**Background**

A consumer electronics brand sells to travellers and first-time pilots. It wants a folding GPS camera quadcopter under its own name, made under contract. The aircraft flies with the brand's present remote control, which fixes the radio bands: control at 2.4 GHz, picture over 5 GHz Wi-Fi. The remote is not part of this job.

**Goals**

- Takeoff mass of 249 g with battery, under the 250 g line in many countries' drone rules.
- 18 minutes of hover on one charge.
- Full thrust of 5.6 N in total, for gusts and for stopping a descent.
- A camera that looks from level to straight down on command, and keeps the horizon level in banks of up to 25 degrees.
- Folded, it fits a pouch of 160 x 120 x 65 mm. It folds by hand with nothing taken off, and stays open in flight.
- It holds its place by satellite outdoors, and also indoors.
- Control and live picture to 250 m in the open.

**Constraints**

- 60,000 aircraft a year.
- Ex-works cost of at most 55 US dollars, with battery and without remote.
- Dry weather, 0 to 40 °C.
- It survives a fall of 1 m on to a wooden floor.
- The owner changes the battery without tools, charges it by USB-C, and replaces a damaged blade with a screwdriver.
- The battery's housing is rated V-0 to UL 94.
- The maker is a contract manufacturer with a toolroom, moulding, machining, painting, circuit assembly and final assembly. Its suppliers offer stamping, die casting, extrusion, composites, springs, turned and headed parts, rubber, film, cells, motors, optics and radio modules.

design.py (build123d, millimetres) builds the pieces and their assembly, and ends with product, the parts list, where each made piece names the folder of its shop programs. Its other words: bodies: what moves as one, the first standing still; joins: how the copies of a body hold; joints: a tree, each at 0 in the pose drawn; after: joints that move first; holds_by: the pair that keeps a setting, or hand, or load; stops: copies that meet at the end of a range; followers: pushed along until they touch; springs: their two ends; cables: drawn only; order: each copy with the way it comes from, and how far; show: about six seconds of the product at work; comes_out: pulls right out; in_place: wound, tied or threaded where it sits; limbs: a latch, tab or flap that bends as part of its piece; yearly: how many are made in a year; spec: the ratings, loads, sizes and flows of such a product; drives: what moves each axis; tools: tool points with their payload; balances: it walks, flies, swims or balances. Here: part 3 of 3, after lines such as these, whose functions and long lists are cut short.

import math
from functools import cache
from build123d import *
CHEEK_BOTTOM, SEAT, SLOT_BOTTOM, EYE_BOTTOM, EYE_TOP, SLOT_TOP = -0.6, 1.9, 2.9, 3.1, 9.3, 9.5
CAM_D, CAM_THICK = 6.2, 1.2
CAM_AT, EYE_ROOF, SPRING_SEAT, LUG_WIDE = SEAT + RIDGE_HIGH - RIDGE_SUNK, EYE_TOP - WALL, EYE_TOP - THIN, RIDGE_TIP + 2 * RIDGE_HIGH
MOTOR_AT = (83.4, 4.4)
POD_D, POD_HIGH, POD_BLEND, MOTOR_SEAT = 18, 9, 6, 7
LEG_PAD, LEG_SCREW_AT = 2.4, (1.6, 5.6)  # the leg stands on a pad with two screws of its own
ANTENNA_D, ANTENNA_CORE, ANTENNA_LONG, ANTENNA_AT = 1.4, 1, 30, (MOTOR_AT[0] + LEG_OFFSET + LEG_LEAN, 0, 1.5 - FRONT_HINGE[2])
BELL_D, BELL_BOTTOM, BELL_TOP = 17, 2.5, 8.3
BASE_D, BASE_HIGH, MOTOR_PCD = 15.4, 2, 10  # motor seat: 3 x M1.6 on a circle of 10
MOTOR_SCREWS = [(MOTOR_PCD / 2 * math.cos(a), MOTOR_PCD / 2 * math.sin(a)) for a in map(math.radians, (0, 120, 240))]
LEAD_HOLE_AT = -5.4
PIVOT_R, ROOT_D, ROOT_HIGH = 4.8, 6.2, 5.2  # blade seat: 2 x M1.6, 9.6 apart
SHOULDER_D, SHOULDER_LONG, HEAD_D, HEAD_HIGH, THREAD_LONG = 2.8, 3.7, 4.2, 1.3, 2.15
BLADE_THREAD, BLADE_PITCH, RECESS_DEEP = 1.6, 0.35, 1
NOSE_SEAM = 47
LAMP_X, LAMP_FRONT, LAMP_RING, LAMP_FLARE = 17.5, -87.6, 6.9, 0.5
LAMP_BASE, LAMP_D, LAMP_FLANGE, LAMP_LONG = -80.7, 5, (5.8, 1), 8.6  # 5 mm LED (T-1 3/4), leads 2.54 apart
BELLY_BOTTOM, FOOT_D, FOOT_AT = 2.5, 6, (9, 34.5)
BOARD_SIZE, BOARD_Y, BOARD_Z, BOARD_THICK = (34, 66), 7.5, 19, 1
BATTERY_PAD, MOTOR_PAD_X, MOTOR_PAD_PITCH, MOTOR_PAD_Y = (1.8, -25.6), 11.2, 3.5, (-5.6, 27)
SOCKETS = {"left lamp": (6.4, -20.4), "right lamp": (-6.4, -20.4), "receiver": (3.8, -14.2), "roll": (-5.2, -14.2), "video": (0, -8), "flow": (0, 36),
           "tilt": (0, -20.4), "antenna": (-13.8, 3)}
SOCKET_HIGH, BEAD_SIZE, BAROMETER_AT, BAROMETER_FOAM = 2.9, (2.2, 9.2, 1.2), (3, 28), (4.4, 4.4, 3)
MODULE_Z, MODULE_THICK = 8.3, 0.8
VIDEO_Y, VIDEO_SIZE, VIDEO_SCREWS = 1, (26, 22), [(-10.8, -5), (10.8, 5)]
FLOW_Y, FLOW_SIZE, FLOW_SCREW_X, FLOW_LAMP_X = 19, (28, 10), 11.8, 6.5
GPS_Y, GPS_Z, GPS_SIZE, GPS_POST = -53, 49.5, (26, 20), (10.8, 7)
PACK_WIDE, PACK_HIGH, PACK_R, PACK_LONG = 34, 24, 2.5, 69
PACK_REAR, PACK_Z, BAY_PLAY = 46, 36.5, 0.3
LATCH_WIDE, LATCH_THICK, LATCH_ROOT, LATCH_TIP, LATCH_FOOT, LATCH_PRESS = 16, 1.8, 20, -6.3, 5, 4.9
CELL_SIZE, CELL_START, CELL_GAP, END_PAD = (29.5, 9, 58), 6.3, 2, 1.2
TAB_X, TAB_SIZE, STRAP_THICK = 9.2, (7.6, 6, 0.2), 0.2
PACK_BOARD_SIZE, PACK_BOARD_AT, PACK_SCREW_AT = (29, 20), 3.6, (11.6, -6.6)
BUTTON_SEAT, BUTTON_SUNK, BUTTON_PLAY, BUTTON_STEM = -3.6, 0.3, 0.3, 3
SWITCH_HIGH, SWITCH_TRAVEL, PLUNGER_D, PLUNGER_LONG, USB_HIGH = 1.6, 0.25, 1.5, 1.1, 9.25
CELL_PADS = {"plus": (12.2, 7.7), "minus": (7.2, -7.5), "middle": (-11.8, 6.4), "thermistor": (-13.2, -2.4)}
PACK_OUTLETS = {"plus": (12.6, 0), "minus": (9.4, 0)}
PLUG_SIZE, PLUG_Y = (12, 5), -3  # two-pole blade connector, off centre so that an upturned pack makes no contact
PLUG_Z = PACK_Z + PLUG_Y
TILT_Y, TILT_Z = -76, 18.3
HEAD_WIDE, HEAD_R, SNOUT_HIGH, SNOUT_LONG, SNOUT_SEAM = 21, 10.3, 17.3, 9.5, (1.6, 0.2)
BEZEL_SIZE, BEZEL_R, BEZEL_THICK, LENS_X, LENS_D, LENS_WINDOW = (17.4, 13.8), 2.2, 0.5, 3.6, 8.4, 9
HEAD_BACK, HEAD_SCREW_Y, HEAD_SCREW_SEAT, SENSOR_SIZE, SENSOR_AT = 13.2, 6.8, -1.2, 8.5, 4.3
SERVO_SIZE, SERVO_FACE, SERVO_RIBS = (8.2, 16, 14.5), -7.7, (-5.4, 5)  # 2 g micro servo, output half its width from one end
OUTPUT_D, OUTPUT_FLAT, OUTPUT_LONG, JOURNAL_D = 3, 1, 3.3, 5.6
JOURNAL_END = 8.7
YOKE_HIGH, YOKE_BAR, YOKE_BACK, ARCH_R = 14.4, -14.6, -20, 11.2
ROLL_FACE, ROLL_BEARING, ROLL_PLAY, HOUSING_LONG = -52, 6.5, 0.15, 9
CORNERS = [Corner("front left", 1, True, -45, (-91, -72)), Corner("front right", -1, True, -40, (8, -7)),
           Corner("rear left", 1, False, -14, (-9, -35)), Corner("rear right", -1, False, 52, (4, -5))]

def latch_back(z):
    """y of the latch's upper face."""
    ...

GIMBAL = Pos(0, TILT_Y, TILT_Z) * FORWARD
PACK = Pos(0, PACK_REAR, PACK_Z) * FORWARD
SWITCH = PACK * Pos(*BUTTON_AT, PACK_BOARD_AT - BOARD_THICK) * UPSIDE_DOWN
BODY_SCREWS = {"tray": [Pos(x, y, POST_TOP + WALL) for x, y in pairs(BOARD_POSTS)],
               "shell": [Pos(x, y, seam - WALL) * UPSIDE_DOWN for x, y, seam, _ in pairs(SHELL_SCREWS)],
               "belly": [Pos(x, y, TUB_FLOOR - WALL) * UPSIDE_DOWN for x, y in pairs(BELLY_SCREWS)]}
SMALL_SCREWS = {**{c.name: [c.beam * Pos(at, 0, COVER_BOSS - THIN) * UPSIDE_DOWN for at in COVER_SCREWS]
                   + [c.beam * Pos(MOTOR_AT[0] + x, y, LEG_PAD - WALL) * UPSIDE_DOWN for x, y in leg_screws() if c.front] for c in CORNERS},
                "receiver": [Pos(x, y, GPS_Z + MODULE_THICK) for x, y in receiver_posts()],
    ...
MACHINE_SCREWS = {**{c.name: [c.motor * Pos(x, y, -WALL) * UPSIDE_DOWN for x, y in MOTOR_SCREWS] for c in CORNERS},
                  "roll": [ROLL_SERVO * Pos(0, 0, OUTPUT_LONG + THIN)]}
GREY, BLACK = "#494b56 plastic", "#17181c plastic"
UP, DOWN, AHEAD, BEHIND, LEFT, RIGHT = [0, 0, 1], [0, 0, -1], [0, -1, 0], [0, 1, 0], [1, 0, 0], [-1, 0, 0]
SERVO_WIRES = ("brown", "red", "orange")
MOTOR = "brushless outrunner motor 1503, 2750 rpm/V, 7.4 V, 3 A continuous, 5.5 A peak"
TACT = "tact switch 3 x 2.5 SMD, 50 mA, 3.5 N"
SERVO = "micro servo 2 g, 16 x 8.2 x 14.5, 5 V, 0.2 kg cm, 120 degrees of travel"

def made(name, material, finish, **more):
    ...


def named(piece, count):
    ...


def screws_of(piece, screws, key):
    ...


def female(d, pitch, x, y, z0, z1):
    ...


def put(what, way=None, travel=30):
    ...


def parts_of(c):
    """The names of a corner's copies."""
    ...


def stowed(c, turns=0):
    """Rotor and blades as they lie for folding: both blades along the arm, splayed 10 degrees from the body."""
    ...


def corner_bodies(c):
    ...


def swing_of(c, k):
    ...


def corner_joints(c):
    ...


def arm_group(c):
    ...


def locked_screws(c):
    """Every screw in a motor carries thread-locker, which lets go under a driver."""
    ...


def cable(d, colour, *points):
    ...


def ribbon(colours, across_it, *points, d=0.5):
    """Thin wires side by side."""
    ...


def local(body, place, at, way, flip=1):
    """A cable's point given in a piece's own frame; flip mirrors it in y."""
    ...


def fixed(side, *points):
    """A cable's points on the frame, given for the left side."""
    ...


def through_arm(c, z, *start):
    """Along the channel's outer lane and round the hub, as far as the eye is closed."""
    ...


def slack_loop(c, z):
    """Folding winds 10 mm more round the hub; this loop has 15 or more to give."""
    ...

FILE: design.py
def phase_wire(c, k):
    """All twelve are soldered from above: the rear ones come up round the board's edge."""
    x, y, z = MOTOR_AT[0] + LEAD_HOLE_AT, MOTOR_AT[1] + k, EYE_BOTTOM + 2.3 + k * 0.9
    arm = through_arm(c, z, ((x + 0.6, y, MOTOR_SEAT + 2.3), DOWN), ((x - 2.8, y + 0.2, 4.6), (-1, 0.15, 0)))
    pad, top = MOTOR_PAD_Y[not c.front] + k * MOTOR_PAD_PITCH * (1 if c.front else -1), BOARD_Z + BOARD_THICK
    if c.front:
        way = [((9 - k * 0.9, -26.6, 33), DOWN), ((8.4 - k * 0.9, -26.6, 25.5), DOWN), ((7.9 - k * 0.9, -22.8, top + 2.3), BEHIND),
               ((7 - k * 0.9, -17, top + 2.3), BEHIND), ((MOTOR_PAD_X - 1.3, pad - 1.3, top + 2.8), (1, 1, -0.3))]
    else:
        way = [((14.6, 11 + k * 0.9, c.z + z + 0.6), (1, -0.2, 0.3)), ((18, 11.5 + k * 0.9, top - 1), (0, 0.3, 1)),
               ((16.2 - k * 0.9, 17, top + 2.3), (-0.1, 1, 0)), ((MOTOR_PAD_X + 1.3, pad - 1.3, top + 2.6), (-1, 1, -0.2))]
    return cable(0.8, ("red", "black", "white")[k + 1], *arm, *fixed(c.side, *slack_loop(c, c.z + z), *way, ((MOTOR_PAD_X, pad, top), DOWN)))


def at_socket(name, across_x=0):
    x, y = SOCKETS[name]
    return (x + across_x, y, BOARD_Z - SOCKET_HIGH), UP


def antenna_lead(c):
    """The coaxial lead of the antenna in the leg: Wi-Fi on the left, with a turn to spare for opening the belly, and the control link on the right."""
    x, y, z, level = ANTENNA_AT[0], MOTOR_AT[1], EYE_BOTTOM + 0.45, MODULE_Z + 5
    arm = through_arm(c, z, ((x, y, ANTENNA_AT[2] + ANTENNA_LONG), UP), ((x, y, 0.2), UP), ((x - 3.2, y, LEG_PAD + 0.8), (-1, 0, 0)))
    down = [((12, -27.6, 36.4), (1, 0.4, -0.4)), ((16.4, -27, 31), DOWN), ((16.4, -26.8, 20), DOWN), ((16.6, -22, 16), BEHIND)]
    to_video = [((16, -10, level + 2), (-0.3, 1, -0.1)), ((14.6, 3, level), BEHIND), ((11.4, 7, level), RIGHT), ((8, 3, level), AHEAD),
                ((8, VIDEO_Y - 8, MODULE_Z + 2), (0, -0.4, -1))]
    to_radio = [((15.6, -6, 15), BEHIND), ((-SOCKETS["antenna"][0], SOCKETS["antenna"][1], BOARD_Z - 1.3), (0, 1, 0.3))]
    return cable(0.8, "grey", *arm, *fixed(c.side, *slack_loop(c, c.z + z), *down, *(to_video if c.side > 0 else to_radio)))


def lamp_wire(side, k):
    x = LAMP_X + k * 0.35
    in_nose = [((LAMP_X + k * 1.27, LAMP_BASE + 4, NOSE_SEAM), BEHIND), ((x + 0.6, -66, NOSE_SEAM + 1.6), BEHIND), ((x, -50, NOSE_SEAM + 2.4), BEHIND)]
    in_tub = [((x - 2.4, -32, 44), (-0.1, 1, -0.6)), ((x - 3.4, -26.4, 36), DOWN), ((x - 3.4, -26.6, 16), DOWN), ((10.6, -25.6, 11.4 - k * 0.35), (-1, 0.5, 0))]
    return cable(0.6, "red" if k > 0 else "black", *fixed(side, *in_nose, *in_tub, at_socket("left lamp", -k * 0.5)))


def pack_wire(name):
    """Both leads lie side by side between the cells' left edges, so that their fields cancel at the compass."""
    way = 1 if name == "plus" else -1
    x, z = 13.6 + way * 0.78, PACK_LONG - 2.9 + way * 0.4
    points = [((*PACK_OUTLETS[name], PACK_BOARD_AT), UP), ((x, 0, CELL_START + 6), UP), ((x, 0, z - 4 + way * 0.4), UP),
              ((x - 3.2, way * 0.7 - 0.7, z), (-1, -0.5, 0.1)), ((PLUG_SIZE[0] / 2 + 1, PLUG_Y + way * 0.9, z), (-1, -0.3, 0))]
    return cable(1.5, "red" if way > 0 else "black", *(local("battery", PACK, *point) for point in points))


def plug_wire(side):
    """The two leads are drawn together between plug and board."""
    (x, y), top, bottom = BATTERY_PAD, PLUG_Z - PLUG_SIZE[1] / 2, BOARD_Z + BOARD_THICK
    return cable(1.5, "red" if side > 0 else "black", *fixed(side, ((x, y, top), DOWN), ((0.8, y, (top + bottom) / 2), DOWN), ((x, y, bottom), DOWN)))


def cell_lead(name, at):
    """Drawn straight, without the length that is folded in behind the board."""
    d, colour = {"plus": (1.5, "red"), "minus": (1.5, "black"), "thermistor": (0.6, "yellow")}.get(name, (0.6, "white"))
    start = CELL_START - {"thermistor": 0, "middle": TAB_SIZE[2] + STRAP_THICK}.get(name, TAB_SIZE[2])
    return cable(d, colour, *(local("battery", PACK, (*at, z), DOWN) for z in (start, PACK_BOARD_AT)))


def through_yoke(y, *start):
    """Through the left journal and the yoke's left arm, then in a slack bow to the belly."""
    yoke = [((11.3, y, -0.5), (1, 0, -0.1)), ((14.5, y, -3.8), DOWN), ((14, y, YOKE_BACK), DOWN)]
    return [*(local("head", GIMBAL, *point) for point in start), *(local("yoke", GIMBAL, *point) for point in yoke),
            *fixed(1, ((15, -47, 9 + y), (0, 0.6, -1)), ((9, -40, 4.6 + y), (-1, 0.6, 0)), ((1.4, -31, 6.8 + y), BEHIND), ((1.4, -24, 7.2 + y), BEHIND))]


# The ways of the other leads. Those of video module and flow camera double back, so that they are plugged with the belly cover 30 mm off
RECEIVER_WAY = fixed(1, ((0, GPS_Y + 9.75, GPS_Z - 1.3), BEHIND), ((6, -33, 45.5), (1, 1.4, -0.5)), ((11.9, -26.2, 39), DOWN), ((11.9, -26.8, 19), DOWN),
                     ((7.5, -25.4, 13), (-1, 0.2, -0.7)), ((3.6, -19.4, 11), BEHIND), at_socket("receiver"))
SOCKET_Z, SERVO_END = MODULE_Z + 1.6, SERVO_FACE + SERVO_SIZE[2]
CAMERA_WAY = through_yoke(-0.6, ((SERVO_END + 0.7, -0.6, SENSOR_AT), DOWN), ((JOURNAL_END + 0.4, -0.6, 0.2), (1, 0, -0.3)))
CAMERA_WAY += fixed(1, ((0, VIDEO_Y - 10.5, SOCKET_Z), BEHIND))
TILT_WAY = through_yoke(0.55, ((SERVO_END, 0.55, -4.5), (0.6, 0, 1)), ((JOURNAL_END + 0.4, 0.55, -0.6), (1, 0, 0.3))) + fixed(1, at_socket("tilt"))
ROLL_WAY = fixed(1, ((0, ROLL_FACE + SERVO_SIZE[2], TILT_Z), BEHIND), ((-1, -33.6, 13), DOWN), ((-2, -29, 7), BEHIND),
                 ((-2.6, -23, 7.2), (-0.2, 1, 0.1)), at_socket("roll"))
VIDEO_WAY = fixed(1, ((4, VIDEO_Y - 2, SOCKET_Z), BEHIND), ((4, 12, SOCKET_Z), BEHIND), ((4, 14, SOCKET_Z + 2), UP), ((4, 12, SOCKET_Z + 4), AHEAD),
                  ((0, -5.8, SOCKET_Z + 4), AHEAD), at_socket("video"))
FLOW_WAY = fixed(1, ((-3.5, FLOW_Y + 1.5, SOCKET_Z), AHEAD), ((-3.5, 10, SOCKET_Z), AHEAD), ((-3.5, 8, SOCKET_Z + 2), UP), ((-3.5, 10, SOCKET_Z + 4), BEHIND),
                 ((0, 33.8, SOCKET_Z + 4), BEHIND), at_socket("flow"))

# Rails
#   7.4 V, 5 A in a hover, 18 A for a few seconds: two protected cells, joined by a copper strap > battery board (20 A fuse, power switch, USB-C charger) >
#   socket > plug > two AWG 20 leads > main board
#   5 V, 1.5 A: step-down converter on the main board > video module, both servos, receiver, flow camera, nose lamps
#   3.3 V, 0.2 A: regulator on the main board > processor, motor controllers, inertial sensor, barometer, control radio
# Loads and inputs
#   Four motors, each held to 5.5 A by its shunt: six transistors each > three AWG 26 wires through hinge and arm
#   Roll servo: processor > roll lead. Tilt servo: processor > tilt lead
#   Camera module > camera lead > video module > left antenna, 5 GHz. Control radio > right antenna, 2.4 GHz
#   Receiver with compass > receiver lead. Flow camera and landing lamps > flow lead. Nose lamps: one transistor > two wires each
#   Stop: a radio command takes the motor controllers' enable line low; the power button opens the battery's switch
CABLES = [
    *(phase_wire(c, k) for c in CORNERS for k in (-1, 0, 1)),
    *(antenna_lead(c) for c in CORNERS if c.front),
    *(lamp_wire(side, k) for side in (1, -1) for k in (1, -1)),
    plug_wire(1), plug_wire(-1), *map(pack_wire, PACK_OUTLETS), *(cell_lead(name, at) for name, at in CELL_PADS.items()),
    cable(1.2, "black", *RECEIVER_WAY),  # six cores
    cable(1, "black", *CAMERA_WAY),  # fourteen loose micro-coaxial cores: two MIPI lanes and their clock, sensor clock, I2C, reset and supplies; plug 8.6 x 1.1
    *ribbon(SERVO_WIRES, UP, *TILT_WAY, d=0.4), *ribbon(SERVO_WIRES, LEFT, *ROLL_WAY, d=0.4),
    *ribbon(("red", "black", "green", "white"), LEFT, *VIDEO_WAY), *ribbon(("red", "black", "white", "yellow"), LEFT, *FLOW_WAY),
]

FOLDED = {f"{c.name} fold": c.fold for c in CORNERS}
product = {
    "name": "Folding GPS camera quadcopter",
    "yearly": 60000,
    "pieces": {
        **made("Lower body", "PC-ABS", GREY), **made("Top shell", "ABS", GREY), **made("Belly cover", "ABS", GREY), **made("Battery tray", "ABS", GREY),
        **made("Arm A", "PA6-GF30", GREY), **made("Arm B", "PA6-GF30", GREY), **made("Front arm cover", "PC-ABS", GREY), **made("Rear arm cover", "PC-ABS", GREY),
        **made("Detent cam", "acetal (POM)", "white plastic"), **made("Detent spring", "stainless steel 304", "stainless steel"),
        **made("Hinge shim", "PET", "black plastic"), **made("Hinge pin", "cold-heading steel C10C", "zinc steel"),
        **made("Blade A", "PA6-GF30", "#25262b plastic"), **made("Blade B", "PA6-GF30", "#25262b plastic"),
        **made("Blade screw", "cold-heading steel C10C", "blackened steel",
               threads=[{"male": True, "d": BLADE_THREAD, "pitch": BLADE_PITCH, "from": [0, 0, -BLADE_PITCH], "to": [0, 0, -THREAD_LONG]}]),
        **made("Camera front", "ABS", BLACK), **made("Camera back", "ABS", BLACK), **made("Camera bezel", "PC", "#0c0c0e plastic"),
        **made("Yoke", "ABS", BLACK), **made("Drum cap", "ABS", BLACK),
        **made("Roll housing", "ABS", BLACK), **made("Damper plate", "ABS", BLACK), **made("Damper", "silicone", "black rubber"),
        **made("Battery case", "PC-ABS V0", GREY), **made("Battery cap", "PC-ABS V0", GREY), **made("Power button", "PC-ABS V0", GREY),
        **made("Light guide", "PC", "clear"),  # a clear grade rated V-0 at 1.0 mm
        **made("Main board", "FR4", "black plastic"), **made("Battery board", "FR4", "green plastic"),
        **made("Heat spreader", "aluminium 1050-H14", "black anodised aluminium"),
        "Motor stator": {"bought": MOTOR, "finish": "copper", "grams": 4.9, "threads": [female(1.6, 0.35, x, y, 0, BASE_HIGH) for x, y in MOTOR_SCREWS]},
        "Motor bell": {"bought": MOTOR, "finish": "chrome", "grams": 3.9,
                       "threads": [female(BLADE_THREAD, BLADE_PITCH, x, 0, BELL_TOP - BLADE_PITCH, BELL_TOP - 2) for x in (PIVOT_R, -PIVOT_R)]},
        "Servo case": {"bought": SERVO, "finish": "black plastic", "grams": 1.9},
        "Servo output": {"bought": SERVO, "finish": "brass", "grams": 0.3, "threads": [female(1.6, 0.35, 0, 0, OUTPUT_LONG, OUTPUT_LONG - 3)]},
        "Camera module": {"bought": "MIPI camera module 1080p, 8.5 x 8.5 x 4.5, 60 degree lens (diagonal), 0.2 W, on a micro-coaxial lead",
                          "finish": "#3a3c44 plastic", "grams": 0.8},
        "Video module": {"bought": "Wi-Fi video module 5 GHz, 5 V 1.2 W", "finish": "green plastic", "grams": 4},
        "Flow camera": {"bought": "optical-flow camera module with two landing LEDs, 5 V 0.3 W", "finish": "black plastic", "grams": 1.6},
        "Satellite receiver": {"bought": "GPS and compass module with 18 mm ceramic patch, 5 V 0.2 W", "finish": "#d9c3ab plastic", "grams": 7.5},
        "Antenna": {"bought": "dual-band whip antenna 2.4 and 5 GHz on a micro-coaxial lead", "finish": "brass", "grams": 0.2},
        "Nose lamp": {"bought": f"LED {LAMP_D}", "finish": "clear"},  # white, 20 mA
        "Cell": {"bought": "lithium-polymer cell 903058, 3.7 V 1800 mAh 15C, with protection circuit and thermistor", "finish": "aluminium", "grams": 33},
        "Cell strap": {"bought": "nickel-plated copper battery strap 7 x 16 x 0.2", "material": "copper", "finish": "steel", "grams": 0.2},
        "Cell pad": {"bought": "double-sided open-cell foam tape 2 mm", "material": "foam", "finish": "black rubber", "grams": 0.15},
        "Cell end pad": {"bought": "foam tape 1.6 mm, pressed to 1.2", "material": "foam", "finish": "black rubber", "grams": 0.03},
        "Barometer foam": {"bought": "self-adhesive open-cell foam 3 mm", "material": "foam", "finish": "black rubber", "grams": 0.01},
        "Lead bead": {"bought": "neutral-cure RTV silicone", "material": "silicone", "finish": "white rubber", "grams": 0.03},
        "Thermal pad": {"bought": "silicone thermal pad 15 x 17 x 1, pressed to 0.8", "material": "silicone", "finish": "blue rubber", "grams": 0.5},
        "Battery plug": {"bought": "two-pole blade battery plug, 20 A", "material": "PA6", "finish": "black plastic", "grams": 0.7},
        "Battery socket": {"bought": "two-pole blade battery socket, PA6 rated V-0 at 0.75 mm, 20 A", "material": "PA6", "finish": "black plastic", "grams": 0.8},
        "Power switch": {"bought": TACT, "finish": "steel", "grams": 0.03}, "Switch plunger": {"bought": TACT, "finish": "black plastic", "grams": 0.01},
        "Charging socket": {"bought": "USB-C receptacle, upright, 9.25 high", "finish": "stainless steel", "grams": 0.6},
        "Grommet": {"bought": "silicone board grommet 3.4 x 6.2", "material": "silicone", "finish": "blue rubber", "grams": 0.05},
        "Foot": {"bought": f"FOOT {FOOT_D}x{BELLY_BOTTOM}"},
        "Body screw": {"bought": "TAPPING 1.7x6"}, "Small screw": {"bought": "TAPPING 1.4x5"}, "Motor screw": {"bought": "ISO7045 M1.6x3"},
    },
    "bodies": {
        # The main board floats on its grommets and the gimbal's plate on its dampers, but both count as frame
        "frame": ["Lower body-1"], **{name: names for c in CORNERS for name, names in corner_bodies(c).items()},
        "yoke": ["Yoke-1", *named("Drum cap", 2), *named("Servo output", 2), *screws_of("Motor screw", MACHINE_SCREWS, "roll")],
        "head": ["Camera front-1", "Camera back-1", "Camera bezel-1", "Camera module-1", "Servo case-1", *screws_of("Small screw", SMALL_SCREWS, "head")],
        "battery": ["Battery case-1", "Battery cap-1", "Battery board-1", "Battery socket-1", "Charging socket-1", "Power switch-1", "Light guide-1",
                    *named("Cell", 2), "Cell strap-1", "Cell pad-1", *named("Cell end pad", 2), *screws_of("Small screw", SMALL_SCREWS, "battery")],
        "button": ["Power button-1"], "plunger": ["Switch plunger-1"],
    },
    "joins": [
        ["Camera bezel-1", "Camera front-1", "glue"], *([cap, "Yoke-1", "glue"] for cap in named("Drum cap", 2)),
        *([foot, "Belly cover-1", "glue"] for foot in named("Foot", 2)),
        *([f"Antenna-{k}", f"Front arm cover-{k}", "glue"] for k in (1, 2)), *([pad, "Cell-1", "glue"] for pad in named("Cell end pad", 2)),
        *(join for c in CORNERS for join in locked_screws(c)), [*screws_of("Motor screw", MACHINE_SCREWS, "roll"), "Servo output-2", "glue"],
        # No backlash in tilt or roll; the gimbal is changed as a unit, by two screws and three plugs
        ["Servo output-1", "Drum cap-2", "glue"], ["Servo case-1", "Camera back-1", "glue"], ["Servo case-2", "Roll housing-1", "glue"],
        ["Camera module-1", "Camera front-1", "glue"], *([lamp, "Lower body-1", "glue"] for lamp in named("Nose lamp", 2)),
        *([parts_of(c)[key], parts_of(c)["arm"], how] for c in CORNERS for key, how in (("pin", "press"), ("shim", "glue"))),
        *([part, "Main board-1", "glue"] for part in (*named("Lead bead", 4), "Barometer foam-1")), ["Battery plug-1", "Battery tray-1", "glue"],
        ["Thermal pad-1", "Heat spreader-1", "glue"], ["Light guide-1", "Battery cap-1", "glue"],
        *([part, "Battery board-1", "solder"] for part in ("Power switch-1", "Charging socket-1")),
        ["Battery cap-1", "Battery case-1", "weld"],  # ultrasonic
        *([cell, "Cell strap-1", "solder"] for cell in named("Cell", 2)),
        ["Battery socket-1", "Battery case-1", "glue"], *([cell, "Cell pad-1", "glue"] for cell in named("Cell", 2)),
        *([damper, plate, "snap"] for damper in named("Damper", 4) for plate in ("Lower body-1", "Damper plate-1")),
    ],
    "joints": [
        *(joint for c in CORNERS for joint in corner_joints(c)),
        {"name": "camera roll", "type": "hinge", "on": "frame", "moves": "yoke", "at": [0, ROLL_FACE, TILT_Z], "axis": BEHIND, "range": [-30, 30]},
        {"name": "camera tilt", "type": "hinge", "on": "yoke", "moves": "head", "at": [0, TILT_Y, TILT_Z], "axis": LEFT,
         "range": [-25, 90]},  # it looks up by as much as the nose dips in forward flight
        {"name": "battery", "type": "slide", "on": "frame", "moves": "battery", "at": [0, PACK_REAR - PACK_LONG / 2, PACK_Z], "axis": BEHIND,
         "range": [0, PACK_LONG + 8], "comes_out": True, "after": {"battery latch": LATCH_PRESS}, "holds_by": ["Battery case-1", "Battery tray-1"]},
        *({"name": name, "type": "slide", "on": "battery", "moves": name, "at": tuple((SWITCH * Pos(0, 0, at)).position), "axis": AHEAD, "range": [0, travel]}
          for name, at, travel in (("button", SWITCH_HIGH + 6, BUTTON_PLAY + SWITCH_TRAVEL), ("plunger", SWITCH_HIGH - 0.6, SWITCH_TRAVEL))),
    ],
    "limbs": [{"name": "battery latch", "of": "Battery case-1",
               "box": [[-LATCH_WIDE / 2 - 0.3, -PACK_HIGH, LATCH_TIP - 1], [LATCH_WIDE / 2 + 0.3, -PACK_HIGH / 2 - 0.7, LATCH_ROOT]],
               "at": [0, PACK_REAR - LATCH_ROOT, PACK_Z + latch_back(LATCH_ROOT) - LATCH_THICK / 2], "axis": LEFT, "range": [0, LATCH_PRESS]}],
    "stops": [{"joint": f"{c.name} fold", "at": at, "between": [parts_of(c)["arm"], "Lower body-1"]} for c in CORNERS for at in (0, c.fold)]
             + [{"joint": f"{c.name} blade {k + 1}", "at": at, "between": parts_of(c)["blades"]} for c in CORNERS for k in (0, 1) for at in swing_of(c, k)]
             + [{"joint": "battery", "at": 0, "between": ["Battery socket-1", "Battery plug-1"]},
                {"joint": "button", "at": 0, "between": ["Power button-1", "Battery cap-1"]},
                {"joint": "button", "at": BUTTON_PLAY + SWITCH_TRAVEL, "between": ["Power button-1", "Switch plunger-1"]}],
    "followers": [{"joint": f"{c.name} cam", "between": [parts_of(c)["cam"], "Lower body-1"], "toward": -1} for c in CORNERS]
                 + [{"joint": "plunger", "between": ["Switch plunger-1", "Power button-1"], "toward": -1}],  # the switch's dome pushes it out
    "springs": [{"copy": parts_of(c)["spring"], "from": [f"{c.name} cam", c.spot(0, 0, CAM_AT + CAM_THICK)],
                 "to": [f"{c.name} arm", c.spot(0, 0, SPRING_SEAT)]} for c in CORNERS],
    "drives": [
        # A rotor hovers with 0.6 N at about 6,700 rpm and 8 mN m; at 10,200 rpm it takes the peak torque and lifts 1.4 N, 2.3 times its share
        *({"joint": f"{c.name} rotor", "by": [parts_of(c)["stator"], parts_of(c)["bell"]], "rated": 0.009, "peak": 0.018, "speed": 72000} for c in CORNERS),
        {"joint": "camera roll", "by": ["Servo case-2", "Servo output-2"], "rated": 0.015, "peak": 0.02, "speed": 500},
        {"joint": "camera tilt", "by": ["Servo output-1", "Servo case-1"], "rated": 0.015, "peak": 0.02, "speed": 500},
    ],
    "tools": [{"on": "Camera front-1", "at": [LENS_X, TILT_Y - SNOUT_LONG, TILT_Z], "payload_kg": 0}],  # it carries nothing but its camera
    "balances": True,
    "cables": CABLES,
    "order": [
        *({"group": f"{c.name} leg", "steps": [put(parts_of(c)["cover"]), put(parts_of(c)["antenna"], UP, 40)]} for c in CORNERS if c.front),
        *map(arm_group, CORNERS),
        {"group": "board", "steps": [put("Main board-1"), put(named("Grommet", 4), UP), put("Barometer foam-1", DOWN)]},
        {"group": "tray", "steps": [put("Battery tray-1"), put("Battery plug-1", UP)]},
        {"group": "face", "steps": [put("Camera front-1"), put("Camera bezel-1", AHEAD), put("Camera module-1", BEHIND)]},
        {"group": "head", "steps": [put("Camera back-1"), put(["Servo case-1", "Servo output-1"], AHEAD), put("@face", AHEAD),
                                    put(screws_of("Small screw", SMALL_SCREWS, "head"), BEHIND)]},
        {"group": "gimbal", "steps": [put("Roll housing-1"), put(["Servo case-2", "Servo output-2"], BEHIND),
                                      put("Yoke-1", AHEAD), put(screws_of("Motor screw", MACHINE_SCREWS, "roll"), AHEAD), put("@head", AHEAD),
                                      put("Drum cap-1", LEFT), put("Drum cap-2", RIGHT)]},
        {"group": "belly", "steps": [put("Belly cover-1"), put("Heat spreader-1", UP), put("Thermal pad-1", UP), put(["Video module-1", "Flow camera-1"], UP),
                                     put(screws_of("Small screw", SMALL_SCREWS, "modules"), UP), put(named("Foot", 2), DOWN)]},
        {"group": "battery board", "steps": [put("Battery board-1"), put(["Power switch-1", "Switch plunger-1"], BEHIND), put("Charging socket-1", BEHIND)]},
        {"group": "cap", "steps": [put("Battery cap-1"), put(["Power button-1", "Light guide-1"], AHEAD), put("@battery board", AHEAD),
                                   put(screws_of("Small screw", SMALL_SCREWS, "battery"), AHEAD)]},
        # The tabs are joined first; the cells then close like a book on their pad
        {"group": "cells", "steps": [put("Cell-2"), put("Cell strap-1", BEHIND), put("Cell-1", AHEAD), put("Cell pad-1", AHEAD, 60), put("Cell end pad-1", AHEAD),
                                     put("Cell end pad-2", BEHIND)]},
        {"group": "battery", "steps": [put("Battery case-1"), put("Battery socket-1", BEHIND, 85), put("@cells", BEHIND, 85), put("@cap", BEHIND)]},
        put("Lower body-1"), put(named("Damper", 4), UP), put("Damper plate-1", UP, 40), *(put(f"@{c.name} arm", UP, 60) for c in CORNERS),
        put("@board", UP, 45), {"put": named("Lead bead", 4), "in_place": "poured"},
        put("@tray", UP, 45), put(screws_of("Body screw", BODY_SCREWS, "tray"), UP, 45),
        put("Satellite receiver-1", UP), put(screws_of("Small screw", SMALL_SCREWS, "receiver"), UP), put(named("Nose lamp", 2), UP),
        put("Top shell-1", UP, 50), put(screws_of("Body screw", BODY_SCREWS, "shell"), DOWN, 55),
        put("@gimbal", DOWN, 40), put(screws_of("Small screw", SMALL_SCREWS, "gimbal"), DOWN),
        put("@belly", DOWN), put(screws_of("Body screw", BODY_SCREWS, "belly"), DOWN),
        put(named("Blade A", 4) + named("Blade B", 4), UP, 40), put(named("Blade screw", 8), UP, 40), put("@battery", BEHIND, 90),
    ],
    "show": [
        {"move": {f"{c.name} blade {k + 1}": -swing for c in CORNERS for k, swing in enumerate(c.swings)} | {f"{c.name} rotor": 180 for c in CORNERS},
         "seconds": 0.6},
        {"move": {f"{c.name} rotor": 900 for c in CORNERS} | {"camera tilt": 90}, "seconds": 1.2, "steady": True},
        {"move": {f"{c.name} rotor": 1440 for c in CORNERS} | {"camera tilt": 20, "camera roll": 25}, "seconds": 0.9, "steady": True},
        {"move": {f"{c.name} rotor": 1800 for c in CORNERS} | {"camera tilt": 0, "camera roll": 0}, "seconds": 0.6, "steady": True},
        {"move": {joint: value for c in CORNERS for joint, value in stowed(c, 5).items()}, "seconds": 0.8},
        {"move": {joint: value for joint, value in FOLDED.items() if "rear" in joint}, "seconds": 1},
        {"move": {joint: value for joint, value in FOLDED.items() if "front" in joint}, "seconds": 1},
    ],
    "spec": {"grams": 249, "volts": 7.4, "watts": 38, "run_hours": 0.3,
             "loads": [{"on": parts_of(c)["stator"], "newtons": 1.4, "way": UP} for c in CORNERS]},  # full thrust
}
